We need a small ready-to-fly camera quadcopter for our online shop, for teenagers and first-time pilots flying in the garden. Most returns in this class are parcel damage, broken parts after the first crash, and people who can't tell which way the thing is facing. So it ships assembled in a carton 350 x 350 x 110 mm inside, and should survive a 1 m fall onto a lawn. If it drifts into a wall at walking pace, about 1 m/s, the blades shouldn't touch. Owners must be able to change the battery and the camera without tools, and propellers and whatever else takes the knocks with a small screwdriver.

Aim for 125 g ready to fly, able to lift another 10 g on top of its camera. I want about 7 minutes in the air (0.12 h) at 15 W, from one 3.7 V lithium cell, because that's what our USB charger takes. The camera uses the WiFi video board we already buy: 29 x 18.4 mm, 1 W of heat, with a microSD slot. Keep the camera at least 15 mm off the ground for short grass. It has to work on a 35 °C day, including while people stand around between flights. Front and back must be obvious from across a garden.

This is a cheap product and cost matters in every piece. Plan on 100,000 a year. The maker is a plastic toy moulder with a hand assembly line. Their toolroom won't take more than one side action in a tool, and the line can't trim or adjust parts to make them fit.

## Design

**What the brief loads onto the craft**

Four loads matter. In hover the rotors carry 125 g, or 135 g with the extra payload, plus whatever the design runs over. At 1 m/s into a wall, each 100 g brings 50 mJ to the guards. A 1 m fall brings about 1 J per 100 g to the skids. The video board puts 1 W into a small case. Energy is fixed too: 15 W for 0.12 h is 1.8 Wh.

**Large slow rotors, through one gear stage**

Flight time decides the rotor. I size each for 37 g in hover, 148 g in all. A 136 mm propeller sweeps 0.0145 m², so the ideal power is 0.363 N x 3.2 m/s = 1.2 W. Half the diameter on the motor's own shaft would drop the gears, but double that power, and the cell can't pay for it.

The large propeller can't sit directly on a small motor either. It needs 3.7 mN m in hover and 5.5 at full throttle, and an 8.5 x 20 mm coreless motor gives 1.0 steadily and 1.2 at peak. One pair of 9 and 56 teeth, 6.2 to 1, with nine tenths passed on, gives 5.6 mN m steadily and 6.7 at peak; I rate the drive at 5.5 and 6.6. The steady margin is only 2%. At 6,700 rotor rpm the motor turns at about 42,000.

Rotors stand on a 156 mm square, which leaves about 20 mm between neighbouring blade tips.

**A closed shell instead of a frame**

Separate booms would add four structural joints, and still need covers over gears and leads. I make body, arms and pods as two ABS shells, 0.9 mm thick, meeting at one seam. Closed, each arm is a box about 12.5 mm deep. Ten screws from below hold the halves, so the craft can be repaired. The arms don't fold: the carton has room, and hinges would add mass and play.

**Keeping gears in mesh inside a thin shell**

The shell is too thin to hold bearings, so each pod has a PA6 carrier that holds both the motor and the rotor shaft. The 13 mm gear centres therefore lie in one moulding. Three screws fix it, and a peg sets its angle.

A 2 mm stainless shaft runs in two acetal bushes whose middles are 21.8 mm apart. Lift passes from the propeller's cross screw into the shaft, from the shaft's head into the gear, and through a greased washer onto the lower bush. The shaft floats 0.5 mm in all. A pip on the pod's floor stops it sinking, so the gears stay in mesh while an owner changes a propeller. A flat in the propeller's bore lines up the screw holes.

**Guards: an arc, not a ring**

A full ring would protect every side. Its 3 x 2.3 mm oval rim would add 361 mm of length per rotor, or 8 g for the craft before any extra struts. The inner sides face the craft, so each guard is a 96° arc on two struts, with a bumper in the middle.

A wall at the bumper must push it 12 mm to reach the blades. I estimate the stiffness at 0.3 N/mm, so it absorbs ½ x 0.3 x 12² = 22 mJ. Stiffer struts would cost mass and thrust. Beyond that energy the blades touch, and the firmware must cut the motors.

**Standing on grass, and crashing on it**

Two PA6 skids splay out to rails 92 mm apart and hold the camera case 20.5 mm above the floor. PA6 bends where ABS may crack. The propellers are PP for the same reason.

**Battery, camera and board**

An 800 mAh cell holds 3.0 Wh, against the 1.8 Wh needed. It slides in through a hinged tail door with two sprung catches. A foam pad, squeezed from 2 to 1.5 mm, holds it, and a ribbon pulls it out.

The camera hangs on two studs in keyholes, slides 6 mm forward and latches. Screws would be simpler, but then it couldn't be changed by hand. Each side of its case has two rows of six slots, so air enters low and leaves high.

The flight board hangs in four silicone grommets. Bolted hard, its motion sensor would feel the motors' 560 Hz in hover. The screws have 7.5 mm heads over 6.5 mm board holes, so the board can't slip off over them in a crash.

Front propellers, front trims and front light lenses are orange. The rear propellers are black and the rear lenses clear.

**Leads**

A motor pair and a light pair run along each arm, beside the screw towers. Ten keyed plugs sit on top of the board. The board's 1.3 mm supply leads are pinched in a comb, to keep a tug at the door from the solder; its grip has to be pull-tested. The power switch only drives a transistor, which feeds logic, lights and, through a second transistor, the camera.

**Making 100,000 a year**

Nearly every plastic piece is injection moulded, which suits both maker and volume. Most tools open straight. Only the skid and propeller need a slide, one each. Shafts are headed from wire, then ground where they run. Motors, cell, switch, connectors, camera electronics and all 48 screws are bought. Crush ribs take up tolerance at bushes and motors, and the bushes reach the line ready reamed, so neither should need fitting by hand.

**Putting it together and taking it apart**

1. Build the four drives on the bench.
2. Put lenses, light boards, switch and camera socket into the lower shell, then screw in the drives.
3. Add the battery cover and the board, plug in the leads, then slide in the cell and connect it.
4. Lay in the door, glue the trims to the upper shell, and close the shells.
5. Add guards, propellers, camera and skids.

A guard or a skid comes off with two screws and a propeller with one.

**Check against the brief**

- Carton: met, 317 x 317 x 100 mm over guards and bumpers, in 350 x 350 x 110. That leaves 16 mm a side but only 5 above and below, so the padding has to be designed and drop-tested as a parcel.
- 125 g: missed. The pieces add up to an estimated 147 g, with shells and trims the largest share. Thinner shells would break sooner, and I allow 21 g more for the stronger motors and stiffer guards below. Can you accept 168 g?
- 10 g extra: missed. Full thrust is 4 x 56 = 224 g against 157 g on a fresh cell. At 3.7 V I expect only about 170 g, so climb will be weak. That is only 1.1 times the weight, where about 2 is usual; it could drop onto someone, so stronger motors have to be worked out, for 178 g with the payload. Their faster blades can make the flight board resonate on its grommets, which must be retuned. The extra load has no mount of its own; please say what it is, so that one can be drawn.
- 15 W: missed, 4.3 A x 3.7 V = 15.9 W at 148 g. Hover power grows with weight to the power 1.5, so 168 g takes about 19 W. Can you accept this too?
- 7 minutes: to be tested. Using 80% of the cell gives 0.64 Ah / 4.3 A = 8.9 minutes at 148 g. At 19 W, or 5.2 A, it is 7.4 minutes, and slightly under 7 with the payload. That weight needs at least 5.2 A x 0.12 h / 0.8 = 0.78 Ah; a 650 mAh cell would last only 6 minutes. With the payload it takes 0.85 Ah, so a larger cell is needed if the 7 minutes include it.
- Single 3.7 V cell: met, one 802550 pouch. Its plug has still to be matched to your USB charger.
- Video board: met, at 29 x 18.4 mm it stands upright in the camera case, 43 x 22.6 mm inside, with its card slot open at the back.
- Wall at 1 m/s: missed. With payload that is 79 mJ, and the guard keeps blades clear to about 0.5 m/s. At 178 g it needs 2 x 89 / 12² = 1.24 N/mm. Thicker struts and a thicker rim must bring it to 1.5, which shortens the flight, and then be tried against a wall, also nose first, where the guards' ends meet it.
- 1 m fall: to be tested.
- Camera clearance: met, 20.5 mm against 15.
- 35 °C: to be tested, in flight and on the ground. In flight I estimate 69 °C at the video board. Left on in still air, the card would pass 85 °C after about 7 minutes. So the second transistor turns the video board off one minute after switch-on or landing, once any recording is saved, and on again for take-off, with no picture in between, which needs your agreement. From 35 to 85 °C in 7 minutes is about 7 °C a minute, so after a landing the board reaches about 69 + 7 = 76 °C. Cell and motors must be measured too.
- Front from back: to be tested outdoors.
- Owner's changes: met, battery and camera by hand, the rest with one or two screws. How many changes the ABS catches and latch last is to be tested.
- One side action: met, no tool has more than one slide.
- No fitting: not shown yet. The tolerances of gear mesh, press fits and catches have to be added up.
- Cost: not costed. Pieces, tools and assembly must be priced before release, and the 48 screws cut where repair doesn't need them.

Two electrical margins are thin. The battery plug is rated 9 A against an 8.5 A peak, and the motor plugs 2 A against 2 A, a catalogue figure for 24 AWG leads, where these are 28 AWG. A stalled motor would draw 7.5 A, so the firmware's current limit is essential. The cell with its protection board, the motor transistors, plugs, motor leads and supply leads must be rated above the new motors' peak, and each motor needs a fuse against a stall the firmware misses.

The model that follows has none of these changes yet. The motors with their transistors, wiring and fuses, the current rating of the cell and its protection board, the grommets and the guards hold up its release.

design.py (build123d, millimetres) builds the pieces and their assembly, and ends with product, the parts list, where each made piece names the folder of its shop programs. Its other words: bodies: what moves as one, the first standing still; joins: how the copies of a body hold; joints: a tree, each at 0 in the pose drawn; after: joints that move first; holds_by: the pair that keeps a setting, or hand, or load; loose: taken away before the rest moves; flexible: thin and springy; stops: copies that meet at the end of a range; couples: gears, screws, belts and cables; cables: drawn only; order: each copy with the way it comes from, and how far; show: about six seconds of the product at work; comes_out: pulls right out; limbs: a latch, tab or flap that bends as part of its piece; yearly: how many are made in a year; spec: the ratings, loads, sizes and flows of such a product; drives: what moves each axis; tools: tool points with their payload; balances: it walks, flies, swims or balances. Part 1 of 2:

FILE: design.py
"""Camera quadcopter. The nose points to -y; left and right are as seen from the front."""

import math
from bisect import bisect
from functools import cache
from itertools import accumulate

from build123d import *


# ---- Layout
ROTOR_PITCH = 156  # side of the rotor square
REACH = ROTOR_PITCH / math.sqrt(2)  # from the centre to a rotor, along its arm
ARMS = {"front left": 225, "front right": 315, "rear right": 45, "rear left": 135}
SPINS = (1, -1, 1, -1)  # 1: anticlockwise from above
BLADE_ANGLES = (67, -28, 15, -15)
SEAM = 60  # height at which the two shells meet
WALL = 0.9
DRAFT = 0.75
GATE_PIP = (-13.4, -9)

# ---- Fuselage and arms. Rows: place along the body, half width, height, fullness (2 an ellipse, 6 nearly square)
NOSE, TAIL, BELLY = -61, 46, 45
NOSE_LEAN, CHIN_LEAN, TAIL_LEAN = 10, 14, 3
HULL_TOP = [(-64, 14.5, 67, 4), (-50, 17.5, 68.5, 3.6), (-35, 22, 70, 3), (-15, 25.5, 72, 2.6), (5, 26, 72.5, 2.6), (25, 24, 72, 2.8), (40, 20, 68.5, 3.2), (49, 18.5, 65, 3.6)]
HULL_BOTTOM = [(y, half, z, n) for (y, half, *_), (z, n) in zip(HULL_TOP, [(49.5, 3.5), (47.5, 3.5), (44, 3.5), (42, 3.8), (42, 4), (42, 4), (42, 5), (42, 5.5)])]
SPINE = [(-58.5, 6, 65, 3), (-54, 7.5, 71, 3), (-47, 9, 74.5, 3), (-35, 10.5, 77.5, 3), (-18, 12, 80, 3), (-3, 12.5, 81, 3), (14, 12.5, 80, 3), (28, 12, 76, 3), (37, 10.5, 71.5, 3), (43.5, 9, 64, 3)]
CREST, CREST_Y, CREST_RISE = (9, 70), -20, 0.6  # the raised band along the spine
ARM_TOP = [(16, 12, 66, 3), (28, 15.5, 68.5, 3), (40, 13.5, 67.2, 3), (48, 11, 66.5, 3.2), (56, 9.5, 66.1, 3.4), (72, 8.3, 66, 3.5), (82, 8, 66, 3.5), (88, 8.1, 66, 3.5), (95, 8.8, 66, 3.5), (102, 9, 65.5, 3.5)]
ARM_BOTTOM = [(s, half, z, n) for (s, half, *_), (z, n) in zip(ARM_TOP, [(50, 3), (47, 3), (47, 3), (51.5, 3.2), (53.4, 3.2), (53.5, 3.2), (53.5, 3.2), (52.2, 2.8), (46.8, 2.1), (46, 2)])]

# ---- Pods. Profiles: radius, height, corner radius
POD_R, DECK, CAGE_TOP = 17, 68, 78
POD_CAP = (11.8, BELLY)  # the step under the gear
POD_BOWL = [(12.2, 47.2), (14.4, 49), (16, 52), (16.8, 56), (POD_R, SEAM)]
POD_TOP = [(0, CAGE_TOP, 0), (5.6, CAGE_TOP, 3), (10.8, 74.3, 6), (13.4, DECK, 0), (16.7, DECK, 1.3), (POD_R, SEAM, 0)]
HUMP_AT, HUMP_L, HUMP_W, HUMP_TOP, HUMP_EDGE = 10.4, 18.6, 12.6, 75.8, 2.6  # over the motor
CAGE_HOLE, CAGE_RING, SPOKE_W = 7, 5.2, 3
LIP_R, LIP_H, LIP_ARC, LIP_TURNS = POD_R - WALL - 0.15, 1.3, 14, (-138, -60, 60, 138)

# ---- Screws and their bosses
SCREW_D, SCREW_L = 1.7, 6
SMALL_SCREW_D, SMALL_SCREW_L, SMALL_PILOT, SMALL_CLEARANCE = 1.4, 4, 1.1, 1.6  # for carriers and light boards
BOARD_SCREW_L, BOARD_SCREW_WASHER = 10, (7.5, 0.3)  # the head is wider than the board's hole, and backs the damper's lip in a crash
PILOT, CLEARANCE, BOSS, WELL, TOWER = 1.35, 1.9, 3.6, 3.7, 5.6
SHELL_SEAT, SHELL_WEB = 57.5, 1.2
ARM_SCREWS, NOSE_SCREW = (53, 86), (7, -49)

# ---- Rotor drive
MODULE, PINION_TEETH, GEAR_TEETH, SHIFT, BACKLASH = 0.4, 9, 56, 0.4, 0.1
CENTRES, RATIO = MODULE * (PINION_TEETH + GEAR_TEETH) / 2, GEAR_TEETH / PINION_TEETH
MOTOR_D, MOTOR_L, MOTOR_SHAFT, MOTOR_E, MOTOR_Z = 8.5, 20, 1, 5, 53.5  # 8520 coreless motor, face down
SHAFT_D, SHAFT_L, SHAFT_Z, SHAFT_HEAD = 2, 38, 47, (3.2, 0.8)
SEAT_D, PRESS = 2.06, 0.04  # the gear's seat as headed, before its knurl, and the gear's interference on it
SHAFT_FLAT, FLAT_L = 0.7, 3.5  # clocks the propeller: from the axis, and from the shaft's end
WASHER = (2.2, 5, 0.3)  # ISO 7089 M2, greased: takes the lift between gear and lower bush
GEAR_Z, GEAR_W, PINION_Z, PINION_W, PINION_BORE = 49, 2, 48.7, 3, 0.97
BUSH_D, BUSH_L, BUSH_BORE, BUSH_FLANGE, BUSH_LUG = 4, 2.5, 2.08, (5.2, 0.8), 0.9
END_FLOAT, SHAFT_DROP = 0.2, 0.3  # the shaft rises onto the lower bush, and sinks onto a pip on the pod's floor
CRUSH, PLAY = 0.1, 0.2  # interference on the bushes' crush ribs; play of moulded seats
MOTOR_CRUSH = 0.2  # on the socket's ribs as moulded: they still grip the motor once the nylon is damp and warm
CARRIER_Z, CARRIER_PLATE, CARRIER_T, CARRIER_TOP, SOCKET_TOP = MOTOR_Z - 1, 56, 1.2, 76, 63.6
CARRIER_EAR, CARRIER_TURNS, CARRIER_GUSSET = 14.1, (-120, 0, 120), 10
CARRIER_PEG, CARRIER_PEG_TURN = 1.8, 141
GEAR_HUB = (SHAFT_Z + SHAFT_HEAD[1], CARRIER_Z - BUSH_FLANGE[1] - END_FLOAT - WASHER[2])

# ---- Propeller. Rows: radius, leading edge, trailing edge, height of the leading edge, pitch angle, thickness
PROP_R, HUB_D, HUB_Z, HUB_TOP = 68, 5.5, CARRIER_TOP + BUSH_FLANGE[1] + SHAFT_DROP + 0.1, 86.3
BLADE = [(1, 1.8, -1.8, 84.9, 6, 1.8), (5, 3, -3.6, 85.2, 15, 1.6), (11, 4.8, -8, 85.5, 20, 1.2), (19, 6, -11, 85.6, 19, 1), (32, 5.8, -10.4, 85.5, 16, 0.9), (50, 5, -8, 85.4, 12.5, 0.85), (63, 4.2, -6.2, 85.3, 10.5, 0.8), (PROP_R, 2, -4.8, 85, 10, 0.8)]
BLADE_EDGE, CAMBER = 0.7, 0.05
PROP_SCREW_D, PROP_SCREW_L, PROP_SCREW_Z, PROP_SCREW_SEAT = 1.2, 5, 80.2, 2.5

# ---- Guard. Strut: radius from the rotor, height
GUARD_R, GUARD_SPAN, GUARD_TOP, GUARD_TILT = 80, 48, 97.5, 12
STRUT_ANGLE, EYE_R, EYE_D, EYE_T = 34, 14.3, 4.6, 2.3
STRUT_Z = DECK + EYE_T / 2
STRUT = [(EYE_R, STRUT_Z), (40, STRUT_Z), (62, 70.3), (75.4, 78)]
STRUT_BENDS, STRUT_TOP_R = (60, 10, 6, 1.1), 76.3
STRUT_SECTIONS = [(2.2, 4)] * 5 + [(2.5, 3.6), (2.8, 3)] + [(2.8, 1.9)] * 3  # width and depth at each end of its straights and bends
RIM_SECTION, BRACE_D, BUMPER, KNOB_D = (3, 2.3), 1.7, (3.7, 13), 3.7

# ---- Skid
SKID_Y, SKID_TOP, SKID_D = -3, 44.5, 5.2
LEG_X, LEG_Y, FOOT_X, FOOT_Y = 28, 32, 46, 51
KNEE, KNEE_BEND, FOOT_BEND = (36.5, 43, 17), 40, 5.5
SKID_PEG, SKID_SCREW_X, SKID_TAB = (4.4, 6), 22.8, 2.4
SKID_FLUTE, RAIL_CORE = 2.6, (76, 2.7)  # on the inner side

# ---- Trims on the nose and the front arms. Outlines: the half on one side of the middle
TRIM_GAP, TRIM_T, TRIM_Z, NOSE_TRIM_RISE = 0.1, 1.1, 62.8, 10
NOSE_TRIM = [(0, -70), (30, -70), (30, -43), (12.5, -41), (8.4, -57.4), (0, -57.4)]
ARM_TRIM = [(42, 0), (42, 4), (50, 14), (78, 14), (85, 3.5), (85, 0)]
LOUVRES, LOUVRE_PITCH, LOUVRE_W = (56, 4), 5.5, 1.5
ARM_TRIM_PEGS, NOSE_TRIM_PEG, TRIM_PEG_D, TRIM_PEG_Z = (47, 79), (11.8, -54), 2, 63

# ---- Lights under the arms
LENS_S, LENS_L, LENS_W, LENS_Z, LENS_SEAT = 72, 18, 6.6, 51.8, 55.3
LIGHT_SCREW_S, LIGHT_Z, LIGHT_BOARD = 59.5, 59.3, (56.6, 82.6, 6.4, 0.8)  # from, to, width, thickness
LENS_POST, LENS_PIN = 8.9, 1

# ---- Battery bay, door, flight board, switch and camera socket
CELL, CELL_Y, CELL_Z = (25, 53, 8), -21, 47.5  # 802550 pouch with its protection board
CELL_END = CELL_Y + CELL[1]
BAY_X, BAY_TOP, RUNNER_X, BAY_RIB = CELL[0] / 2 + 0.5, 51.5, 6.5, 0.8
LEAD_IN_Y, LEAD_IN_L, FLARE = CELL_END - 2.5, 5.5, 20  # where the runners ramp down and the sides flare, toward the door
COVER_Z, COVER_T = 57, 1
CELL_SOCKET, CELL_LEAD, GRIP_Y = (6.4, 4.6, 9), 1.3, 27  # the cell's connector, its 22 AWG leads, and where the cover grips them
PAD, PAD_Y = (12, 7, 2), 15.8  # foam, squeezed by a quarter, that keeps the cell from sliding
RIBBON, RIBBON_LAP, RIBBON_FOLD, RIBBON_TAIL = (10, 0.2), 11, 2.2, 7.5  # pulls the cell out
POST, POST_D, POST_CORE, SLEEVE_D, SLEEVE_PILOT = 15.8, 4.8, 50.4, 3.8, (3.1, 0.6)
DAMPER_D, DAMPER_NECK, DAMPER_END, DAMPER_RELIEF, DAMPER_NOTCH = 7.7, 6.5, 4.8, 5.5, (2, 0.8)
DAMPER_T, DAMPER_SQUEEZE = 1.8, 0.25  # under and over the board, as fitted; more at each end when free
BOARD, BOARD_R, BOARD_Z = (42, 42, 0.8), 4, COVER_Z + COVER_T + DAMPER_T
BOARD_TOP = BOARD_Z + BOARD[2]
SLEEVE_TOP = BOARD_TOP + DAMPER_T
MOTOR_SOCKET, LIGHT_SOCKET = (8.3, 17.2), (17.2, 8.3)  # JST PH and Molex PicoBlade, one of each in every quarter
DOOR_Y, DOOR_X, DOOR_T, DOOR_BAR, DOOR_PIN, DOOR_BOTTOM, LINTEL = 44, 13.7, 1.2, 2.7, 1.8, 44, 61.6
FINGER_T, FINGER_SLIT, FINGER_ROOT, JAMB_Y, BARB, BARB_Z = 1.3, 1.8, 58.2, 41.4, 1, (47.2, 49.2)
SIDE_X, SWITCH, SWITCH_TRAVEL, CAMERA_SOCKET = 16.8, (4.4, 8.6, 4.7), 2, (4.4, 7, 6)

# ---- Camera. Rows: y, bottom, top, half width, fullness
CAMERA_FRONT, CAMERA_BACK, CAMERA_TOP, LENS_AXIS = -30, 15, BELLY - 0.1, 28.5
CAMERA = [(-31, 21.5, 37, 7.4, 2.2), (-28, 20.8, 43, 9.8, 2.4), (-24, 20.5, 49, 11.2, 2.7), (-17, 20.5, 52, 11.5, 2.8), (5, 20.5, 52, 11.5, 2.8), (12, 21.2, 52, 10.9, 2.8), (16, 22.5, 52, 9.6, 2.8)]
RING_D, RING_T, RING_SPIGOT, BARREL_D = 13, 1.6, 9, 7
STUDS, STUD_L, STUD_NECK, STUD_HEAD, STUD_TRAVEL = (-19, 2), 5, 4, 8, 6  # slide rail
TONGUE, TONGUE_BARB, TONGUE_ROOT = (7, 10.5, 1.4), 0.9, 5  # the latch behind the camera
CAMERA_SCREWS, CARD_Z = ((-13, 31), (8.5, 39.8)), 30.6
CAMERA_EXIT_Z, CAMERA_NOTCH = 37, (2.5, 0.6)  # the lead leaves over the lens, pinched in the seam
VENT, VENTS, VENT_PITCH, VENT_Y, VENT_ROWS = (4.5, 2), 6, 4, -8, (25.3, 40)  # air for the WiFi board, in below and out under the belly


def tan(degrees):
    return math.tan(math.radians(degrees))


def polar(r, degrees, z=0):
    return Vector(r * math.cos(math.radians(degrees)), r * math.sin(math.radians(degrees)), z)


ARM_PLACES = [Rot(0, 0, angle) for angle in ARMS.values()]
POD_PLACES = [arm * Pos(REACH, 0, 0) for arm in ARM_PLACES]
QUARTERS = [(-1, -1), (1, -1), (1, 1), (-1, 1)]
SHELL_SCREWS = [polar(s, angle) for angle in ARMS.values() for s in ARM_SCREWS] + [Vector(side * NOSE_SCREW[0], NOSE_SCREW[1]) for side in (-1, 1)]
LEG_TOPS = [(sx, SKID_Y + sy * LEG_Y) for sx, sy in QUARTERS]


class Boss(BasePartObject):
    """A drafted round from its root to its tip, d across at the tip; subtracted, a cored hole."""

    def __init__(self, d, root, tip, draft=DRAFT, mode=Mode.ADD):
        at, high = Plane((0, 0, root), x_dir=(1, 0, 0), z_dir=(0, 0, tip - root)), abs(tip - root)
        solid = Solid.make_cone(d / 2 + high * tan(draft), d / 2, high, at) if draft else Solid.make_cylinder(d / 2, high, at)
        super().__init__(solid, mode=mode)


def rounded_rectangle(length, width, r, z):
    face = Face.make_rect(length, width, Plane((0, 0, z)))
    return (face.fillet_2d(r, face.vertices()) if r else face).outer_wire()


class Rib(BasePartObject):
    """A drafted block from its root to its tip, with the given sizes at the tip; subtracted, a window or pocket."""

    def __init__(self, length, width, root, tip, r=0, draft=DRAFT, mode=Mode.ADD):
        grow = abs(tip - root) * tan(draft)
        ends = [rounded_rectangle(length + 2 * grow, width + 2 * grow, r and r + grow, root), rounded_rectangle(length, width, r, tip)]
        super().__init__(Solid.make_loft(ends, ruled=True), mode=mode)


def bent(points, radii):
    """A line through points in space, with each corner rounded."""
    points, edges = [Vector(p) for p in points], []
    start = points[0]
    for a, corner, b, r in zip(points, points[1:], points[2:], radii):
        u, v = (corner - a).normalized(), (b - corner).normalized()
        cut = r * tan(u.get_angle(v) / 2)
        edges += [Edge.make_line(start, corner - u * cut), Edge.make_tangent_arc(corner - u * cut, u, corner + v * cut)]
        start = corner + v * cut
    return Wire([*edges, Edge.make_line(start, points[-1])])


def even(rows, count):
    """Rows at even steps, on curves that pass through the given ones without overshooting them."""
    steps = [math.dist(a[:3], b[:3]) for a, b in zip(rows, rows[1:])]
    rates = [[(v - u) / h for u, v in zip(a, b)] for a, b, h in zip(rows, rows[1:], steps)]
    slopes = [rates[0], *([2 * p * q / (p + q) if p * q > 0 else 0 for p, q in zip(a, b)] for a, b in zip(rates, rates[1:])), rates[-1]]
    starts, out = [0, *accumulate(steps)], []
    for i in range(count):
        s = i * starts[-1] / (count - 1)
        k = min(bisect(starts, s), len(steps)) - 1
        t, h = (s - starts[k]) / steps[k], steps[k]
        out.append([(1 + 2 * t) * (1 - t) ** 2 * a + t * (1 - t) ** 2 * h * p + t * t * (3 - 2 * t) * b + t * t * (t - 1) * h * q for a, b, p, q in zip(rows[k], rows[k + 1], slopes[k], slopes[k + 1])])
    return out


def arch(x, y0, y1, high, fullness):
    """Half a superellipse that stands on z = 0 at x, and leans in from there by 3 degrees of draft."""
    y, half, lean = (y0 + y1) / 2, (y1 - y0) / 2, tan(3) * abs(high)
    turns = [k * math.pi / 400 for k in range(401)]
    rise = [math.sin(t) ** (2 / fullness) if 0 < k < 400 else 0 for k, t in enumerate(turns)]
    fine = [Vector(x, y + (half - lean * r) * math.copysign(abs(math.cos(t)) ** (2 / fullness), math.cos(t)), high * r) for t, r in zip(turns, rise)]
    run = [0, *accumulate((b - a).length for a, b in zip(fine, fine[1:]))]
    spots = [(bisect(run, s := run[-1] * k / 12) - 1, s) for k in range(1, 12)]
    points = [fine[0], *(fine[i] + (fine[i + 1] - fine[i]) * ((s - run[i]) / (run[i + 1] - run[i])) for i, s in spots), fine[-1]]
    ways = [Vector(0, -lean, way * high).normalized() * (run[-1] / 12) for way in (1, -1)]
    return Wire([Edge.make_spline(points, ways, parameters=list(range(13)), scale=False), Edge.make_line(fine[-1], fine[0])])


def half_body(rows, inset):
    """A smooth solid on z = 0 along x, through rows (x, y0, y1, height, fullness), its skin moved in by inset."""
    rows = even(rows, 20)
    near = [(rows[max(k - 1, 0)], rows[min(k + 1, len(rows) - 1)]) for k in range(len(rows))]
    moves = [[inset * math.hypot(1, (b[i] - a[i]) / (b[0] - a[0])) for i in (1, 2, 3)] for a, b in near]
    return Solid.make_loft([arch(x, y0 + m[0], y1 - m[1], high - m[2] * math.copysign(1, high), n) for (x, y0, y1, high, n), m in zip(rows, moves)])


def limb(rows, inset):
    """The half of a fuselage or an arm that lies above or below the seam."""
    return half_body([(x, -half, half, z - SEAM, n) for x, half, z, n in rows], inset).moved(Pos(0, 0, SEAM))


def moved_in(points, inset):
    """An outline that runs from the axis to the seam, moved in by inset."""
    side, points = math.copysign(1, points[0][1] - SEAM), [Vector(p[0], p[1]) for p in points]
    normals = [Vector((b - a).Y, -(b - a).X).normalized() * side for a, b in zip(points, points[1:])]
    moves = [normals[0], *((a + b) / (1 + a.dot(b)) for a, b in zip(normals, normals[1:])), Vector(-1, 0)]
    return [p + m * inset for p, m in zip(points, moves)]


def pod_half(side, inset):
    points = moved_in(POD_TOP if side > 0 else [(0, BELLY), POD_CAP, *POD_BOWL], inset)
    with BuildPart() as pod:
        with BuildSketch(Plane.XZ) as section:
            with BuildLine():
                if side > 0:
                    Polyline(*points, (0, SEAM), close=True)
                else:
                    Spline(*points[2:])
                    Polyline(points[-1], (0, SEAM), *points[:3])
            make_face()
            for point, (*_, r) in zip(points, POD_TOP):
                if r and side > 0:
                    fillet(section.vertices().sort_by_distance(point)[0], r - inset)
        revolve(axis=Axis.Z)
    return pod.part


def hump(inset):
    with BuildPart() as cap:
        Rib(HUMP_L - 2 * inset, HUMP_W - 2 * inset, SEAM, HUMP_TOP - inset, r=HUMP_W / 2 - 0.6 - inset, draft=1.5)
        fillet(cap.edges().group_by(Axis.Z)[-1], HUMP_EDGE - inset)
    return cap.part


def crest(inset):
    with BuildPart() as band:
        with Locations((0, CREST_Y)):
            Rib(CREST[0] - 2 * inset, CREST[1] - 2 * inset, SEAM + 5, SEAM + 23, r=3 - inset, draft=1.5)
        add(limb(SPINE, inset - CREST_RISE).moved(Rot(0, 0, 90)), mode=Mode.INTERSECT)
    return band.part


@cache
def fuselage(side, inset):
    """The hull above (1) or below (-1) the seam, cut off at its blunt nose, its tail and its flat belly."""
    high = side * 20 if side > 0 else BELLY + inset - SEAM
    nose, tail = abs(high) * tan(NOSE_LEAN if side > 0 else CHIN_LEAN), abs(high) * tan(TAIL_LEAN)
    with BuildPart() as hull:
        for z, front, back in ((SEAM, NOSE + inset, TAIL - inset), (SEAM + high, NOSE + inset + nose, TAIL - inset - tail)):
            with BuildSketch(Plane.XY.offset(z)) as plan:
                corner, cheek = 13.5 - 0.6 * inset, 27
                Polygon((corner, front), (corner + cheek, front + 1.2 * cheek), (corner + cheek, back), (-corner - cheek, back), (-corner - cheek, front + 1.2 * cheek), (-corner, front), align=None)
                fillet(plan.vertices().group_by(Axis.Y)[0], 4 - inset)
        loft(ruled=True)
        add(limb(HULL_TOP if side > 0 else HULL_BOTTOM, inset).moved(Rot(0, 0, 90)), mode=Mode.INTERSECT)
    return hull.part


@cache
def skin(side, inset):
    """The solid outer shape of the craft above (1) or below (-1) the seam."""
    with BuildPart() as arm:
        add(limb(ARM_TOP if side > 0 else ARM_BOTTOM, inset))
        with Locations((REACH, 0)):
            add(pod_half(side, inset))
        if side > 0:
            with Locations((REACH - HUMP_AT, 0)):
                add(hump(inset))
    with BuildPart() as craft:
        add(fuselage(side, inset))
        for place in ARM_PLACES:
            add(arm.part.moved(place))
        if side > 0:
            add(limb(SPINE, inset).moved(Rot(0, 0, 90)))
            add(crest(inset))
        else:  # fairings that take the skids' legs
            with Locations(*[(sx * (LEG_X + SKID_SCREW_X) / 2, y) for sx, y in LEG_TOPS]):
                Rib(12.4 - 2 * inset, 6.8 - 2 * inset, SEAM, SKID_TOP + inset, r=3.3 - inset, draft=4)
    return craft.part


# ---------------------------------------------------------------- shells

UNDER, OVER = BELLY - 2, 82  # clear of the skin, below and above
FLOOR = BELLY + WALL
DOOR_HINGE = Plane((0, DOOR_Y, SEAM), x_dir=(0, 1, 0), z_dir=(1, 0, 0))
JAMB_X = DOOR_X + 0.3
TRIM_SOCKETS = [polar(s, angle) for angle in list(ARMS.values())[:2] for s in ARM_TRIM_PEGS] + [Vector(side * NOSE_TRIM_PEG[0], NOSE_TRIM_PEG[1]) for side in (-1, 1)]
GUARD_SCREWS = [pod * Pos(polar(EYE_R, side * STRUT_ANGLE)) for pod in POD_PLACES for side in (-1, 1)]
CARRIER_SCREWS = [pod * Pos(polar(CARRIER_EAR, turn)) for pod in POD_PLACES for turn in CARRIER_TURNS]
POSTS = [(sx * POST, sy * POST) for sx, sy in QUARTERS]


def on_arms(*stations):
    return [arm * Pos(s, 0) for arm in ARM_PLACES for s in stations]


@cache
def doorway():
    with BuildPart() as way:
        with Locations((0, DOOR_Y - DOOR_T / 2 + 3)):
            Rib(2 * JAMB_X, 6, SEAM + 1, UNDER, draft=0.6)
    return way.part


@cache
def make_lower_shell():
    with BuildPart() as fittings:  # all that stands inside
        with Locations(*SHELL_SCREWS):
            Boss(TOWER, UNDER, SEAM + 1)
        with Locations(*on_arms(*ARM_SCREWS)):
            Rib(0.8, 24, UNDER, 56.5, draft=0.6)
        with Locations(*CARRIER_SCREWS):
            Boss(BOSS + 0.4, UNDER, CARRIER_PLATE)
        with Locations(*POD_PLACES):  # holds the shaft up while its propeller is changed
            Boss(2.4, UNDER, SHAFT_Z - SHAFT_DROP)
        with Locations(*[pod * Rot(0, 0, CARRIER_PEG_TURN) * Pos(CARRIER_EAR, 0) for pod in POD_PLACES]):
            with Locations((0.9, 0)):
                Rib(4, 2, UNDER, CARRIER_PLATE, draft=0.6)
            Boss(CARRIER_PEG - 0.1, CARRIER_PLATE, CARRIER_PLATE + 1.8, draft=1.5)
        with Locations(*on_arms(LENS_S)):
            Rib(LENS_L + 2.2, LENS_W + 2.2, 50, LENS_SEAT, r=LENS_W / 2 + 0.5)
        with Locations(*on_arms(LIGHT_SCREW_S)):
            Boss(BOSS, 50, LIGHT_Z)
        with Locations(*[(sx * (LEG_X + SKID_SCREW_X) / 2, y) for sx, y in LEG_TOPS]):
            Rib(12.2, 6.6, UNDER, SKID_TOP + SKID_PEG[1], r=3.2)
        with Locations(*POSTS):
            Boss(POST_D, UNDER, COVER_Z, draft=0.6)
        for side in (-1, 1):  # battery bay: a side with its flare, an end stop beside the camera's keyhole, a runner with its ramp
            with Locations((side * (BAY_X + BAY_RIB / 2), (CELL_Y + 2 + LEAD_IN_Y) / 2)):
                Rib(BAY_RIB, LEAD_IN_Y - CELL_Y - 2, UNDER, BAY_TOP, draft=0.6)
            with Locations(Pos(side * (BAY_X + BAY_RIB / 2), LEAD_IN_Y - 0.3) * Rot(0, 0, -side * FLARE) * Pos(0, LEAD_IN_L / 2)):
                Rib(BAY_RIB, LEAD_IN_L, UNDER, BAY_TOP, draft=0.6)
            with Locations((side * (RUNNER_X + 1.8), CELL_Y - 0.9)):
                Rib(6, BAY_RIB, UNDER, BAY_TOP, draft=0.6)
            with BuildSketch(Plane.YZ.offset(side * RUNNER_X)):
                Polygon((CELL_Y - 1, UNDER), (LEAD_IN_Y + LEAD_IN_L, UNDER), (LEAD_IN_Y + LEAD_IN_L, FLOOR), (LEAD_IN_Y, CELL_Z), (CELL_Y - 1, CELL_Z), align=None)
            extrude(amount=BAY_RIB / 2, both=True)
        with Locations((0, CAMERA_BACK + (TONGUE[1] + TONGUE_ROOT - 0.5) / 2)):  # the latch's tongue is thicker than the floor, and so is its root between the runners
            Rib(TONGUE[0] + 1, TONGUE[1] + TONGUE_ROOT + 0.5, UNDER, BELLY + TONGUE[2], draft=0)
        with Locations((0, CAMERA_BACK + TONGUE[1] + TONGUE_ROOT / 2)):
            Rib(2 * RUNNER_X, TONGUE_ROOT, UNDER, BELLY + TONGUE[2], draft=0)
        for side, (width, length, _) in ((-1, SWITCH), (1, CAMERA_SOCKET)):
            with Locations((side * SIDE_X, 0)):
                Rib(width + 2.2, length + 2.2, UNDER, FLOOR + 3, draft=0.6)
        with Locations(*[(side * (JAMB_X + 0.7), (JAMB_Y + TAIL + 1) / 2) for side in (-1, 1)]):
            Rib(1.2, TAIL + 1 - JAMB_Y, UNDER, SEAM + 1, draft=0.6)
    with BuildPart() as hollow:
        add(skin(-1, WALL))
        add(fittings.part, mode=Mode.SUBTRACT)
    with BuildPart() as openings:
        with Locations(*SHELL_SCREWS):
            Boss(WELL, UNDER, SHELL_SEAT, draft=0.6)
            Boss(CLEARANCE, SHELL_SEAT, SEAM, draft=0)
            Boss(BOSS + 0.1, SEAM + 0.5, SHELL_SEAT + SHELL_WEB, draft=3)
        with Locations(*CARRIER_SCREWS):
            Boss(SMALL_PILOT - 0.05, CARRIER_PLATE + 0.5, CARRIER_PLATE + CARRIER_T - SMALL_SCREW_L - 0.7, draft=0.6)
        with Locations(*POD_PLACES):  # vents under the gears
            with PolarLocations(7.2, 5):
                Rib(4, 5, UNDER, FLOOR + 0.5, r=1.2)
        with Locations(*on_arms(LENS_S)):
            Rib(LENS_L + 0.2, LENS_W + 0.2, LENS_SEAT + 0.5, 50, r=LENS_W / 2, draft=0.6)
        with Locations(*on_arms(LIGHT_SCREW_S)):
            Boss(SMALL_PILOT - 0.05, LIGHT_Z + 0.5, LIGHT_Z + LIGHT_BOARD[3] - SMALL_SCREW_L - 0.6, draft=0.6)
        for sx, y in LEG_TOPS:
            with Locations((sx * LEG_X, y)):
                Boss(SKID_PEG[0] + 0.1, UNDER, SKID_TOP + SKID_PEG[1] + 0.5, draft=0.6)
            with Locations((sx * SKID_SCREW_X, y)):
                Boss(PILOT - 0.1, UNDER, SKID_TOP + SKID_PEG[1] + 0.5, draft=0.6)
        with Locations(*POSTS):
            Boss(SLEEVE_PILOT[0] + PLAY, COVER_Z + 0.5, COVER_Z - SLEEVE_PILOT[1] - PLAY, draft=3)
            Boss(PILOT - 0.1, COVER_Z, SLEEVE_TOP - BOARD_SCREW_L - 0.7, draft=0.6)
            Boss(2.6, UNDER, POST_CORE, draft=0.6)
        for y in STUDS:  # keyholes of the camera's rail
            with Locations((0, y + 0.7)):
                Rib(STUD_NECK + 0.2, STUD_L + 1.6, UNDER, FLOOR + 0.5, draft=0)
            with Locations((0, y + STUD_TRAVEL)):
                Rib(STUD_HEAD + 0.6, STUD_L + 0.6, UNDER, FLOOR + 0.5, draft=0)
        with BuildSketch(Plane.XY.offset(UNDER)):  # the slit round the latch's tongue
            with Locations((0, CAMERA_BACK + TONGUE[1] / 2 - 0.5)):
                Rectangle(TONGUE[0] + 2, TONGUE[1] + 1)
            with Locations((0, CAMERA_BACK + TONGUE[1] / 2 + 0.6)):
                Rectangle(TONGUE[0], TONGUE[1] + 1, mode=Mode.SUBTRACT)
            with Locations((0, 26)):  # vents under the cell
                with GridLocations(20, 4.5, 2, 3):
                    SlotOverall(4.6, 2)
        extrude(amount=FLOOR + 1 - UNDER)
        with Locations((-SIDE_X, 0)):
            Rib(SWITCH[0] + PLAY, SWITCH[1] + PLAY, FLOOR + 3.5, FLOOR, draft=0)
            Rib(2.5, 3 + SWITCH_TRAVEL, UNDER, FLOOR, draft=0)
        with Locations((SIDE_X, 0)):
            Rib(CAMERA_SOCKET[0] + PLAY, CAMERA_SOCKET[1] + PLAY, FLOOR + 3.5, FLOOR, draft=0)
            Rib(CAMERA_SOCKET[0], CAMERA_SOCKET[1] - 0.8, UNDER, FLOOR, draft=0)
        add(doorway())
        with Locations(DOOR_HINGE.location):
            Cylinder((DOOR_PIN + PLAY) / 2, 2 * JAMB_X + 3)
    with BuildPart() as shell:
        add(skin(-1, 0))
        with BuildSketch(Plane.YZ):  # the latch's barb
            Polygon((CAMERA_BACK + 0.1, BELLY + 0.3), (CAMERA_BACK + 0.1, BELLY - TONGUE_BARB), (CAMERA_BACK + 1.2, BELLY - TONGUE_BARB), (CAMERA_BACK + 5, BELLY + 0.3), align=None)
        extrude(amount=TONGUE[0] / 2 - 0.5, both=True)
        with Locations(GATE_PIP):  # takes the sprue
            Boss(4, BELLY + 0.3, BELLY - TONGUE_BARB, draft=10)
        add(hollow.part, mode=Mode.SUBTRACT)
        add(openings.part, mode=Mode.SUBTRACT)
    return shell.part


@cache
def cage_windows():
    with BuildPart() as windows:
        with BuildSketch(Plane.XY.offset(DECK)):
            with Locations(*POD_PLACES):
                Circle(POD_TOP[3][0] + 0.4)
                Circle(CAGE_RING, mode=Mode.SUBTRACT)
                Rectangle(SPOKE_W, 30, mode=Mode.SUBTRACT)
                Rectangle(30, SPOKE_W, mode=Mode.SUBTRACT)
                Rectangle(20, HUMP_W + 1.4, align=(Align.MAX, Align.CENTER), mode=Mode.SUBTRACT)
        extrude(amount=OVER - DECK)
    return windows.part


@cache
def make_upper_shell():
    spigot_end = SHELL_SEAT + SHELL_WEB
    with BuildPart() as fittings:
        with Locations(*SHELL_SCREWS):
            Boss(BOSS, OVER, SEAM, draft=0.6)
        with Locations(*GUARD_SCREWS):
            Boss(BOSS + 0.4, DECK - 0.3, 63)
        with Locations(*TRIM_SOCKETS):
            Boss(TRIM_PEG_D + 2, 70, TRIM_PEG_Z)
        with Locations(*[(side * (JAMB_X + 0.7), DOOR_Y + 0.5) for side in (-1, 1)]):
            Rib(1.2, 6, 70, SEAM - 1, draft=0.6)
        with Locations(*[pod * Pos(-CENTRES, side * 4.5) for pod in POD_PLACES for side in (-1, 1)]):  # trap each motor in its socket
            Rib(1, 3, HUMP_TOP, MOTOR_Z + MOTOR_L + 0.3)
        with Locations(*on_arms(LIGHT_BOARD[1])):  # backs each light board against a push on its lens
            Rib(4, 1, 70, LIGHT_Z + LIGHT_BOARD[3] + PLAY, draft=0.6)
    with BuildPart() as hollow:
        add(skin(1, WALL))
        add(fittings.part, mode=Mode.SUBTRACT)
    with BuildPart() as lip:  # four of these centre each pod on its lower half
        with BuildSketch(Plane.XZ.rotated((0, 0, -LIP_ARC / 2))):
            Polygon((LIP_R - 0.9, SEAM - LIP_H), (LIP_R - 0.15, SEAM - LIP_H), (LIP_R, SEAM), (LIP_R + 0.5, SEAM), (LIP_R + 0.25, DECK - 1.5), (LIP_R - 0.2, DECK - 0.5), (LIP_R - 1.05, DECK - 0.5), align=None)
        revolve(axis=Axis.Z, revolution_arc=LIP_ARC)
    with BuildPart() as openings:
        add(cage_windows())
        with Locations(*POD_PLACES):
            Boss(CAGE_HOLE, OVER, CAGE_TOP - 3, draft=0)
        with Locations(*GUARD_SCREWS):
            Boss(PILOT - 0.1, 62, DECK + 0.5, draft=0.6)
        with Locations(*TRIM_SOCKETS):
            Boss(TRIM_PEG_D + PLAY, 70, TRIM_PEG_Z - 0.5, draft=0)
        with Locations(*SHELL_SCREWS):
            Boss(PILOT - 0.1, spigot_end - 0.5, 64.8, draft=0.6)
        with Locations((0, TAIL)):
            Rib(2 * JAMB_X, 3, SEAM - 1, LINTEL, draft=0)
        with Locations(DOOR_HINGE.location):
            Cylinder((DOOR_PIN + PLAY) / 2, 2 * JAMB_X + 3)
    with BuildPart() as shell:
        add(skin(1, 0))
        add(hollow.part, mode=Mode.SUBTRACT)
        with Locations(*SHELL_SCREWS):
            Boss(BOSS - 0.2, SEAM, spigot_end, draft=3)
        with Locations(*[pod * Rot(0, 0, turn) for pod in POD_PLACES for turn in LIP_TURNS]):
            add(lip.part)
        add(openings.part, mode=Mode.SUBTRACT)
    return shell.part


BARB_CREST = JAMB_Y - BARB


def make_battery_door():
    """A slit frees a springy finger at each side; its barb catches 0.7 behind the jamb, and a pull on the nail grip frees it."""
    inner, tip = DOOR_Y - DOOR_T / 2, BARB_CREST - 1.7
    with BuildPart() as finger:
        with BuildSketch(Plane.XY.offset(BARB_Z[0])):
            Polygon((DOOR_X - FINGER_T, inner), (DOOR_X - FINGER_T + 0.1, tip), (DOOR_X - 0.1, tip), (DOOR_X, inner), align=None)
        extrude(amount=SEAM - 0.5 - BARB_Z[0], dir=(0, 0, 1))
        with BuildSketch(Plane.XY.offset(BARB_Z[0])):
            Polygon((DOOR_X - 0.5, inner), (DOOR_X - 0.5, tip), (DOOR_X - 0.1, tip), (DOOR_X + BARB, BARB_CREST), (DOOR_X, BARB_CREST + BARB), (DOOR_X, inner), align=None)
        extrude(amount=BARB_Z[1] - BARB_Z[0], dir=(0, 0, 1))
    with BuildPart() as door:
        with BuildSketch(Plane.XZ.offset(-DOOR_Y)):
            with Locations((0, (SEAM + DOOR_BOTTOM) / 2)):
                Rectangle(2 * DOOR_X, SEAM - DOOR_BOTTOM)
            with Locations((0, FINGER_ROOT - 10)):
                with GridLocations(2 * (DOOR_X - FINGER_T) - FINGER_SLIT, 0, 2, 1):
                    Rectangle(FINGER_SLIT, 20, mode=Mode.SUBTRACT)
            with Locations((0, 53)):
                with GridLocations(3.4, 0, 6, 1):
                    SlotOverall(7, 1.5, rotation=90, mode=Mode.SUBTRACT)
        extrude(amount=DOOR_T / 2, both=True)
        with Locations(DOOR_HINGE.location):
            Cylinder(DOOR_PIN / 2, 2 * JAMB_X + 2.4)
            Cylinder(DOOR_BAR / 2, 2 * DOOR_X)
        with Locations((0, DOOR_Y + DOOR_T / 2 + 0.6, DOOR_BOTTOM + 0.6)):  # nail grip
            Box(10, 1.2, 1.2)
        add(finger.part)
        add(mirror(finger.part, Plane.YZ, mode=Mode.PRIVATE))
    return door.part


def make_battery_cover():
    """The board's screws clamp it on the posts through four sleeves, which carry the dampers."""
    with BuildPart() as cover:
        with BuildSketch():
            with Locations((0, CELL_END - 2)):
                RectangleRounded(2 * BAY_X - 2, CELL[1], 2, align=(Align.CENTER, Align.MAX))
            Rectangle(2 * POST + 0.6, 2 * POST)
            with Locations((0, -POST), (0, POST)):
                SlotCenterToCenter(2 * POST, 6.6)
            with GridLocations(8.6, 0, 3, 1):
                RectangleRounded(7, 23, 1.5, mode=Mode.SUBTRACT)
            with Locations((-7.4, 24), (7.4, 24)):
                RectangleRounded(6, 8.6, 1.5, mode=Mode.SUBTRACT)
        extrude(amount=COVER_T)
        with BuildSketch(Plane.YZ):  # lead-in for the cell
            Polygon((CELL_END - 3.2, 0), (CELL_END - 2, 0), (CELL_END - 2, COVER_T / 2), align=None)
        extrude(amount=BAY_X, both=True, mode=Mode.SUBTRACT)
        with Locations(*POSTS):
            Boss(SLEEVE_D - 0.05, COVER_T, SLEEVE_TOP - COVER_Z, draft=0.6)
            Boss(SLEEVE_PILOT[0], 0, -SLEEVE_PILOT[1], draft=5)
        chamfer(cover.edges().group_by(Axis.Z)[-1], 0.3)
        with Locations(*POSTS):
            Boss(CLEARANCE, SLEEVE_TOP - COVER_Z, -SLEEVE_PILOT[1], draft=0, mode=Mode.SUBTRACT)
        for side, (*_, high) in ((-1, SWITCH), (1, CAMERA_SOCKET)):  # blades that shut the switch and the camera's socket in their pockets
            with Locations((side * (SIDE_X - 1.4), 0)):
                Rib(1, 22, 0, FLOOR + high + PLAY - COVER_Z)
        with Locations((0, GRIP_Y)):  # a comb that pinches the leads from the cell
            with GridLocations(CELL_LEAD + 0.9, 0, 3, 1):
                Rib(1.1, 4, COVER_T, COVER_T + 2.8)
    return cover.part


def make_battery_pad():
    with BuildPart() as pad:
        with BuildSketch():
            RectangleRounded(PAD[0], PAD[1], 1.5)
        extrude(amount=PAD[2])
    return pad.part


def make_damper():
    """A grommet of 30 Shore A; the board lies in its groove, on z = 0, and touches nothing hard. Three toes at each end bear and hug the sleeve,
    so the board swings at 245 to 430 Hz: over the blades' 225 Hz, and under the motors' 560."""
    end, middle = BOARD[2] / 2 + DAMPER_T + DAMPER_SQUEEZE, BOARD[2] / 2
    half = [(DAMPER_NECK, middle), (DAMPER_D, middle), (DAMPER_D, middle + 0.7), (DAMPER_END, end), (SLEEVE_D, end), (SLEEVE_D, end - 0.5), (DAMPER_RELIEF, end - 1.3)]
    with BuildPart() as damper:
        with BuildSketch(Plane.XZ):
            Polygon(*[(d / 2, middle + z) for d, z in half], *[(d / 2, middle - z) for d, z in half[::-1]], align=None)
        revolve(axis=Axis.Z)
        with Locations((0, 0, middle - end), (0, 0, middle + end)):
            with PolarLocations(DAMPER_D / 2, 3):
                Box(DAMPER_D, DAMPER_NOTCH[0], 2 * DAMPER_NOTCH[1], mode=Mode.SUBTRACT)
    return damper.part


def make_light_lens():
    with BuildPart() as lens:
        Rib(LENS_L - 0.2, LENS_W - 0.2, LENS_SEAT, LENS_Z, r=LENS_W / 2 - 0.2, draft=1.5)
        fillet(lens.edges().group_by(Axis.Z)[0], 1.8)
        Rib(LENS_L + 1.8, LENS_W + 1.4, LENS_SEAT, LENS_SEAT + 1, r=2, draft=2)
        Rib(LENS_L - 2.6, LENS_W - 2.6, LENS_SEAT + 1, LENS_Z + 1.1, r=1.8, draft=2, mode=Mode.SUBTRACT)
        with Locations((-LENS_POST, 0), (LENS_POST, 0)):  # the light board bears on these
            Rib(1.4, 4, LENS_SEAT + 1, LIGHT_Z, draft=1.5)
        with Locations((LENS_POST, 0)):  # and is kept from turning by this
            Boss(LENS_PIN, LIGHT_Z, LIGHT_Z + 0.7, draft=3)
    return lens.part


# ---------------------------------------------------------------- rotor drive


def toothed(teeth, shift, tip):
    """An involute wheel of 20 degrees, with a tooth on +x."""
    pitch, pressure = MODULE * teeth / 2, math.radians(20)
    base, root = pitch * math.cos(pressure), pitch - MODULE * (1.25 - shift)
    half_tooth = (MODULE * (math.pi / 2 + 2 * shift * math.tan(pressure)) - BACKLASH / 2) / (2 * pitch) + math.tan(pressure) - pressure
    low = max(base, root)
    flank = [(r, math.degrees(half_tooth - math.tan(a := math.acos(base / r)) + a)) for r in (low, 0.55 * low + 0.45 * tip, tip)]
    foot, edges = flank[0][1], []
    for k in range(teeth):
        at, following = 360 * k / teeth, 360 * (k + 1) / teeth
        edges += [Edge.make_three_point_arc(*(polar(r, at + side * a) for r, a in flank)) for side in (-1, 1)]
        edges += [Edge.make_line(polar(tip, at - flank[2][1]), polar(tip, at + flank[2][1])), Edge.make_line(polar(root, at + foot), polar(root, following - foot))]
        edges += [Edge.make_line(polar(root, at + side * foot), polar(low, at + side * foot)) for side in (-1, 1) if low > root]
    return Face(Wire(edges))


def make_main_gear():
    rim = MODULE * GEAR_TEETH / 2 - 1.7
    with BuildPart() as gear:
        with BuildSketch(Plane.XY.offset(GEAR_Z)):
            add(toothed(GEAR_TEETH, -SHIFT, MODULE * (GEAR_TEETH / 2 + 1 - SHIFT)))
            Circle(rim, mode=Mode.SUBTRACT)
        extrude(amount=GEAR_W)
        with BuildSketch(Plane.XY.offset(GEAR_Z)):
            with PolarLocations(rim / 2 + 0.2, 6):
                Rectangle(rim, 1.4)
        extrude(amount=1.2)
        Boss(4.6, GEAR_Z, GEAR_HUB[0], draft=0)
        Boss(4.6, GEAR_Z, GEAR_HUB[1], draft=0)
        Boss(SEAT_D - PRESS, *GEAR_HUB, draft=0, mode=Mode.SUBTRACT)
        Boss(SHAFT_D - 0.1, GEAR_HUB[0], GEAR_HUB[0] + 0.3, draft=45, mode=Mode.SUBTRACT)
    return gear.part


def make_pinion():
    with BuildPart() as pinion:
        with BuildSketch(Plane.XY.offset(PINION_Z)):
            add(toothed(PINION_TEETH, SHIFT, MODULE * (PINION_TEETH / 2 + 0.8 + SHIFT)))
            Circle(PINION_BORE / 2, mode=Mode.SUBTRACT)
        extrude(amount=PINION_W)
        Boss(MOTOR_SHAFT - 0.1, PINION_Z + PINION_W, PINION_Z + PINION_W - 0.2, draft=45, mode=Mode.SUBTRACT)
    return pinion.part


SHAFT_CHAMFER, SHAFT_HOLE = 0.35, PROP_SCREW_D + 0.05


def make_rotor_shaft():
    """Cold headed. The main gear slides down the ground shank and is pressed on the knurled seat."""
    with BuildPart() as shaft:
        Boss(SHAFT_HEAD[0], 0, SHAFT_HEAD[1], draft=0)
        Boss(SEAT_D, 0, GEAR_HUB[1] - SHAFT_Z, draft=0)
        Boss(SHAFT_D, 0, SHAFT_L, draft=0)
        chamfer(shaft.edges().sort_by(Axis.Z)[-1], SHAFT_CHAMFER)
        with Locations((0, SHAFT_FLAT, SHAFT_L - FLAT_L)):
            Box(SHAFT_D, SHAFT_D, FLAT_L, align=(Align.CENTER, Align.MIN, Align.MIN), mode=Mode.SUBTRACT)
        with Locations((0, 0, PROP_SCREW_Z - SHAFT_Z)):
            Cylinder(SHAFT_HOLE / 2, 2 * SHAFT_D, rotation=(90, 0, 0), mode=Mode.SUBTRACT)
    return shaft.part


def make_bush():
    """The flange's bearing face on the tower lies on z = 0. Eight crush ribs centre it, a lug keeps it from turning, and the bore is reamed."""
    with BuildPart() as bush:
        with BuildSketch():
            Circle((BUSH_D + CRUSH) / 2)
            with PolarLocations(BUSH_D / 2 + 0.85, 8, 22.5):
                Circle(1, mode=Mode.SUBTRACT)
        extrude(amount=-BUSH_L)
        with BuildSketch(Plane.XZ):  # lead-in
            Polygon((BUSH_D / 2 - 0.3, -BUSH_L), (BUSH_D / 2 + 0.3, -BUSH_L), (BUSH_D / 2 + 0.3, 0.6 - BUSH_L), align=None)
        revolve(axis=Axis.Z, mode=Mode.SUBTRACT)
        with Locations((BUSH_D / 2, 0)):
            Rib(1, BUSH_LUG, 0, -BUSH_LUG, draft=0)
        Boss(BUSH_FLANGE[0], 0, BUSH_FLANGE[1], draft=0)
        Boss(BUSH_BORE, -BUSH_L, BUSH_FLANGE[1], draft=0, mode=Mode.SUBTRACT)
    return bush.part


def make_carrier():
    """It stands on three screwed ears, which centre it in the pod; a peg clocks it. Two straps tie the motor's socket to the inner ears."""
    tower, socket, bore = 6, MOTOR_D + 2.3, MOTOR_D + 0.8
    plate_top, tight = CARRIER_PLATE + CARRIER_T, (MOTOR_D - MOTOR_CRUSH) / 2
    with BuildPart() as gusset:
        with BuildSketch(Plane.XZ):
            Polygon((2, plate_top - 0.5), (CARRIER_EAR - 2, plate_top - 0.5), (CARRIER_EAR - 2, plate_top + 1.5), (2, plate_top + CARRIER_GUSSET), align=None)
        extrude(amount=1, both=True)
        Rib(30, 0.65, CARRIER_PLATE, plate_top + CARRIER_GUSSET, draft=0.6, mode=Mode.INTERSECT)
    with BuildPart() as grip:  # a crush rib that grips the motor, with a lead-in
        with BuildSketch(Plane.XZ):
            Polygon((tight, MOTOR_Z - 0.2), (tight + 0.7, MOTOR_Z - 0.2), (tight + 0.7, SOCKET_TOP - 0.2), (tight, SOCKET_TOP - 1.2), align=None)
        extrude(amount=1, both=True)
        Rib(12, 0.6, MOTOR_Z - 1, SOCKET_TOP, draft=1, mode=Mode.INTERSECT)
    with BuildPart() as carrier:
        Boss(tower - 0.35, CARRIER_PLATE, CARRIER_TOP, draft=0.6)
        Boss(tower - 0.1, CARRIER_PLATE, CARRIER_Z)
        with Locations((-CENTRES, 0)):
            Boss(socket - 0.1, CARRIER_PLATE, SOCKET_TOP, draft=0.6)
            Boss(socket - 0.03, CARRIER_PLATE, CARRIER_Z)
        with BuildSketch(Plane.XY.offset(CARRIER_PLATE)):
            ears, motor = [polar(CARRIER_EAR, turn) for turn in CARRIER_TURNS], Vector(-CENTRES, 0)
            bends = [polar(CARRIER_EAR, side * CARRIER_PEG_TURN) for side in (-1, 1)]
            for start, end in [(Vector(), at) for at in (*ears, motor)] + [(ears[0], bends[0]), (ears[-1], bends[1])] + [(at, motor) for at in bends]:
                SlotCenterPoint((start + end) / 2, end, 2.4)
            for places, hole in ((ears, SMALL_CLEARANCE), (bends[1:], CARRIER_PEG + 0.1)):
                with Locations(*places):
                    Circle(1.7)
                    Circle(hole / 2, mode=Mode.SUBTRACT)
        extrude(amount=CARRIER_T)
        with Locations((-CENTRES / 2 + 1, 0)):  # web between tower and socket
            Rib(8, 0.8, CARRIER_PLATE, SOCKET_TOP - 0.5)
        for turn in CARRIER_TURNS:
            add(gusset.part.moved(Rot(0, 0, turn)))
        for end, way in ((CARRIER_Z, 1), (CARRIER_TOP, -1)):  # seats of the bushes
            Boss(BUSH_D, end, end + way * (BUSH_L + 0.2), draft=0, mode=Mode.SUBTRACT)
            with Locations((BUSH_D / 2 + 0.5, 0)):
                Rib(2, BUSH_LUG + PLAY, end, end + way * (BUSH_LUG + PLAY), draft=0, mode=Mode.SUBTRACT)
            Boss(BUSH_D - 0.15, end, end + way * 0.25, draft=45, mode=Mode.SUBTRACT)
            Boss(3.2, end, CARRIER_PLATE, draft=0.6, mode=Mode.SUBTRACT)
        with Locations((-CENTRES, 0)):
            Boss(bore - 0.1, SOCKET_TOP, MOTOR_Z, draft=0.6, mode=Mode.SUBTRACT)
            Boss(5.2, MOTOR_Z, CARRIER_Z, draft=0, mode=Mode.SUBTRACT)
        with Locations((-CENTRES, 0)):
            with PolarLocations(0, 3, 60):
                add(grip.part)
    return carrier.part


# ---------------------------------------------------------------- propellers, guards, skids


def blade_stations():
    """Along the blade: radius, leading edge, trailing edge, their middle heights, and the thickness."""
    return [(r, lead, trail, z, z - (lead - trail) * tan(pitch), thick) for r, lead, trail, z, pitch, thick in even(BLADE, 16)]


def blade_section(r, lead, trail, z_lead, z_trail, thick):
    middle, crown, lip = (lead + trail) / 2, (z_lead + z_trail) / 2 + CAMBER * (lead - trail), BLADE_EDGE / 2
    top = [(r, lead, z_lead + lip), (r, middle, crown + thick / 2), (r, trail, z_trail + lip)]
    bottom = [(r, trail, z_trail - lip), (r, middle, crown - thick / 2), (r, lead, z_lead - lip)]
    return Wire([Edge.make_three_point_arc(*top), Edge.make_line(top[2], bottom[0]), Edge.make_three_point_arc(*bottom), Edge.make_line(bottom[2], top[0])])


CROSS_SCREW = Plane((0, 0, PROP_SCREW_Z), x_dir=(1, 0, 0), z_dir=(0, 1, 0))


@cache
def cross_hole(outside):
    """The propeller's screw hole: the screw forms its thread in both walls of the hub, and pins the shaft between them."""
    with BuildPart() as hole:
        with Locations(CROSS_SCREW.location):
            Boss(2.5, outside, PROP_SCREW_SEAT)
            Boss(0.95, PROP_SCREW_SEAT, -HUB_D, draft=0)
    return hole.part


def make_propeller_ccw():
    """Pushed home, it stands on the shaft's end with the flat in its bore on the shaft's flat, and the screw holes are in line."""
    blade, end, flat = Solid.make_loft([blade_section(*station) for station in blade_stations()]), SHAFT_Z + SHAFT_L, SHAFT_FLAT + 0.03
    with BuildPart() as bore:
        Boss(SHAFT_D + 0.1, HUB_Z, end, draft=0)
        with BuildSketch(Plane.YZ):
            Polygon((flat + 0.4, end - FLAT_L + PLAY), (flat + 0.4, end), (flat, end), (flat, end - FLAT_L + PLAY + 0.6), align=None)
        extrude(amount=SHAFT_D, both=True, mode=Mode.SUBTRACT)
    with BuildPart() as propeller:
        Boss(HUB_D, HUB_TOP - 1.5, HUB_Z, draft=1.5)
        with Locations((0, 0, HUB_TOP - 1.5)):
            Cylinder(propeller.faces().sort_by(Axis.Z)[-1].edge().radius, 1.5, align=(Align.CENTER, Align.CENTER, Align.MIN))
        fillet(propeller.edges().sort_by(Axis.Z)[-1], 0.4)
        with PolarLocations(0, 2):
            add(blade)
        add(bore.part, mode=Mode.SUBTRACT)
        Boss(SHAFT_D, HUB_Z, HUB_Z + 0.3, draft=45, mode=Mode.SUBTRACT)
        add(cross_hole(HUB_D), mode=Mode.SUBTRACT)
    return propeller.part


def make_propeller_cw():
    with BuildPart() as propeller:
        add(mirror(make_propeller_ccw(), Plane.YZ, mode=Mode.PRIVATE))
    return propeller.part


RIM_R = GUARD_R - RIM_SECTION[0] / 2
RIM_PLANE = Plane((0, 0, GUARD_TOP - RIM_R * tan(GUARD_TILT)), x_dir=(1, 0, tan(GUARD_TILT)), z_dir=(-tan(GUARD_TILT), 0, 1))


def rim_point(degrees):
    flat = polar(RIM_R, degrees)
    return flat + RIM_PLANE.origin + Vector(0, 0, flat.X * tan(GUARD_TILT))

def strut_line():
    """A guard's strut in its radial plane, from its eye up to the rim."""
    top = rim_point(STRUT_ANGLE).Z
    return bent([(r, 0, z) for r, z in STRUT] + [(STRUT_TOP_R, 0, top - 0.35), (RIM_R, 0, top)], STRUT_BENDS)


def make_guard():
    rim, strut = Edge.make_three_point_arc(*(rim_point(a) for a in (-GUARD_SPAN, 0, GUARD_SPAN))), strut_line()
    brace = Edge.make_three_point_arc(*(polar(STRUT[2][0], a, STRUT[2][1] + 0.15) for a in (-STRUT_ANGLE, 0, STRUT_ANGLE)))
    with BuildPart() as one_strut:  # deepest where a push on the rim bends it most
        for k, edge in enumerate(strut.order_edges()):
            for at, (width, depth) in enumerate(STRUT_SECTIONS[k:k + 2]):
                with BuildSketch(Plane(edge @ at, x_dir=(0, 1, 0), z_dir=edge % at)):
                    Ellipse(width / 2, depth / 2)
            sweep(path=edge, multisection=True)
        Boss(2 * POD_R + 0.4, DECK - 3, DECK, draft=0, mode=Mode.SUBTRACT)
        with Locations((EYE_R, 0)):
            Boss(WELL + 0.3, DECK + 4, DECK + EYE_T, draft=10, mode=Mode.SUBTRACT)
    with BuildPart() as guard:
        with BuildSketch(Plane(rim @ 0, x_dir=RIM_PLANE.z_dir.cross(rim % 0), z_dir=rim % 0)):
            Ellipse(RIM_SECTION[0] / 2, RIM_SECTION[1] / 2)
        sweep(path=rim)
        with Locations(rim @ 0 - Vector(0, 0, 0.2), rim @ 1 - Vector(0, 0, 0.2)):
            Sphere(KNOB_D / 2)
        with BuildSketch(Plane(rim @ 0.5 + Vector(0, 0, 0.4))):  # bumper
            RectangleRounded(BUMPER[0], BUMPER[1], BUMPER[0] / 2 - 0.1)
            split(bisect_by=Plane.YZ)
        revolve(axis=Axis(rim @ 0.5 + Vector(0, 0, 0.4), (0, 1, 0)))
        with PolarLocations(0, 2, -STRUT_ANGLE, 4 * STRUT_ANGLE):
            add(one_strut.part)
        with BuildSketch(Plane(brace @ 0, z_dir=brace % 0)):
            Circle(BRACE_D / 2)
        sweep(path=brace)
        with BuildSketch(Plane.XZ.rotated((0, 0, -STRUT_ANGLE))):  # foot, with a skirt that hugs the pod
            Polygon((EYE_R, DECK), (POD_R - 0.1, DECK), (POD_R, DECK - 2.4), (POD_R + 1, DECK - 2.4), (POD_R + 1.1, DECK + 0.3), (POD_R + 1.1, DECK + 1.6), (POD_R + 0.4, DECK + EYE_T), (EYE_R, DECK + EYE_T), align=None)
        revolve(axis=Axis.Z, revolution_arc=2 * STRUT_ANGLE)
        with PolarLocations(EYE_R, 2, -STRUT_ANGLE, 4 * STRUT_ANGLE):
            Boss(EYE_D, DECK, DECK + EYE_T, draft=0)
            Boss(CLEARANCE, DECK + EYE_T, DECK, draft=0, mode=Mode.SUBTRACT)
    return guard.part


def skid_line():
    """The middle line of the skid on the +x side, from the top of one leg, along the rail, to the top of the other."""
    top, knee, foot = Vector(LEG_X, LEG_Y, SKID_TOP), Vector(KNEE), Vector(FOOT_X, FOOT_Y, SKID_D / 2)
    leg = [top + (top - knee).normalized() * 2, knee, foot]
    return bent(leg + [Vector(p.X, -p.Y, p.Z) for p in leg[::-1]], (KNEE_BEND, FOOT_BEND, FOOT_BEND, KNEE_BEND))


def skid_rod(d):
    line = skid_line()
    with BuildPart() as rod:
        with BuildSketch(Plane(line @ 0, z_dir=line % 0)):
            Circle(d / 2)
        sweep(path=line)
    return rod.part


def skid_coring(more):
    """A shallow flute along the inner side, and a deep slot in the rail."""
    with BuildPart() as coring:
        add(skid_rod(SKID_FLUTE + more).moved(Pos(-SKID_D / 2, 0, 0)))
        with Locations(Plane((FOOT_X, 0, SKID_D / 2), x_dir=(0, 1, 0), z_dir=(1, 0, 0)).location):
            Rib(RAIL_CORE[0] + more, RAIL_CORE[1] + more, -SKID_D, 1 + more / 2, r=1, draft=3)
    return coring.part


def make_skid():
    with BuildPart() as skid:
        add(skid_rod(SKID_D))
        add(skid_coring(0), mode=Mode.SUBTRACT)
        split(bisect_by=Plane.XY.offset(SKID_TOP), keep=Keep.BOTTOM)
        for side in (-1, 1):  # each leg ends in a tab with a peg and a screw hole
            with BuildSketch(Plane.XY.offset(SKID_TOP - SKID_TAB)):
                with Locations(((LEG_X + SKID_SCREW_X) / 2, side * LEG_Y)):
                    SlotCenterToCenter(LEG_X - SKID_SCREW_X, SKID_PEG[0] + 0.4)
            extrude(amount=SKID_TAB)
            with Locations((LEG_X, side * LEG_Y)):
                Boss(SKID_PEG[0], SKID_TOP, SKID_TOP + SKID_PEG[1] - 0.4, draft=0)
                with Locations((0, 0, SKID_TOP + SKID_PEG[1] - 0.2)):
                    Cone(SKID_PEG[0] / 2, SKID_PEG[0] / 2 - 0.4, 0.4)
            with Locations((SKID_SCREW_X, side * LEG_Y)):
                Boss(CLEARANCE, SKID_TOP, SKID_TOP - SKID_TAB, draft=0, mode=Mode.SUBTRACT)
    return skid.part


# ---------------------------------------------------------------- trims

NOSE_TRIM_EDGE = Plane((0, NOSE, TRIM_Z), x_dir=(1, 0, 0), z_dir=(0, -tan(NOSE_TRIM_RISE), 1))


def make_nose_trim():
    with BuildPart() as trim:
        add(fuselage(1, -TRIM_GAP - TRIM_T))
        with BuildSketch(Plane.XY.offset(SEAM + 1)):
            Polygon(*NOSE_TRIM[1:-1], *[(-x, y) for x, y in NOSE_TRIM[-2:0:-1]], align=None)
        extrude(amount=20, mode=Mode.INTERSECT)
        split(bisect_by=NOSE_TRIM_EDGE, keep=Keep.TOP)
        add(fuselage(1, -TRIM_GAP), mode=Mode.SUBTRACT)
        with Locations(*[(side * NOSE_TRIM_PEG[0], NOSE_TRIM_PEG[1]) for side in (-1, 1)]):
            Boss(TRIM_PEG_D, 67.6, TRIM_PEG_Z, draft=0)
    return trim.part


def make_arm_trim():
    with BuildPart() as trim:
        add(limb(ARM_TOP, -TRIM_GAP - TRIM_T))
        with BuildSketch(Plane.XY.offset(TRIM_Z)):
            Polygon(*[(s, -t) for s, t in ARM_TRIM[1:-1]], *ARM_TRIM[-2:0:-1], align=None)
            with Locations(*[Pos(LOUVRES[0] + k * LOUVRE_PITCH, side * 4.2) * Rot(0, 0, side * 130) for k in range(LOUVRES[1]) for side in (-1, 1)]):
                SlotOverall(6, LOUVRE_W, mode=Mode.SUBTRACT)
        extrude(amount=20, mode=Mode.INTERSECT)
        add(limb(ARM_TOP, -TRIM_GAP), mode=Mode.SUBTRACT)
        with Locations(*[(s, 0) for s in ARM_TRIM_PEGS]):
            Boss(TRIM_PEG_D, 66.85, TRIM_PEG_Z, draft=0)
    return trim.part


# ---------------------------------------------------------------- camera

ALONG_LENS = Plane((0, 0, LENS_AXIS), x_dir=(1, 0, 0), z_dir=(0, 1, 0))


def across(y, z):
    """A place on the camera's middle plane; its z points to the right."""
    return Plane((0, y, z), x_dir=(0, 1, 0), z_dir=(1, 0, 0)).location
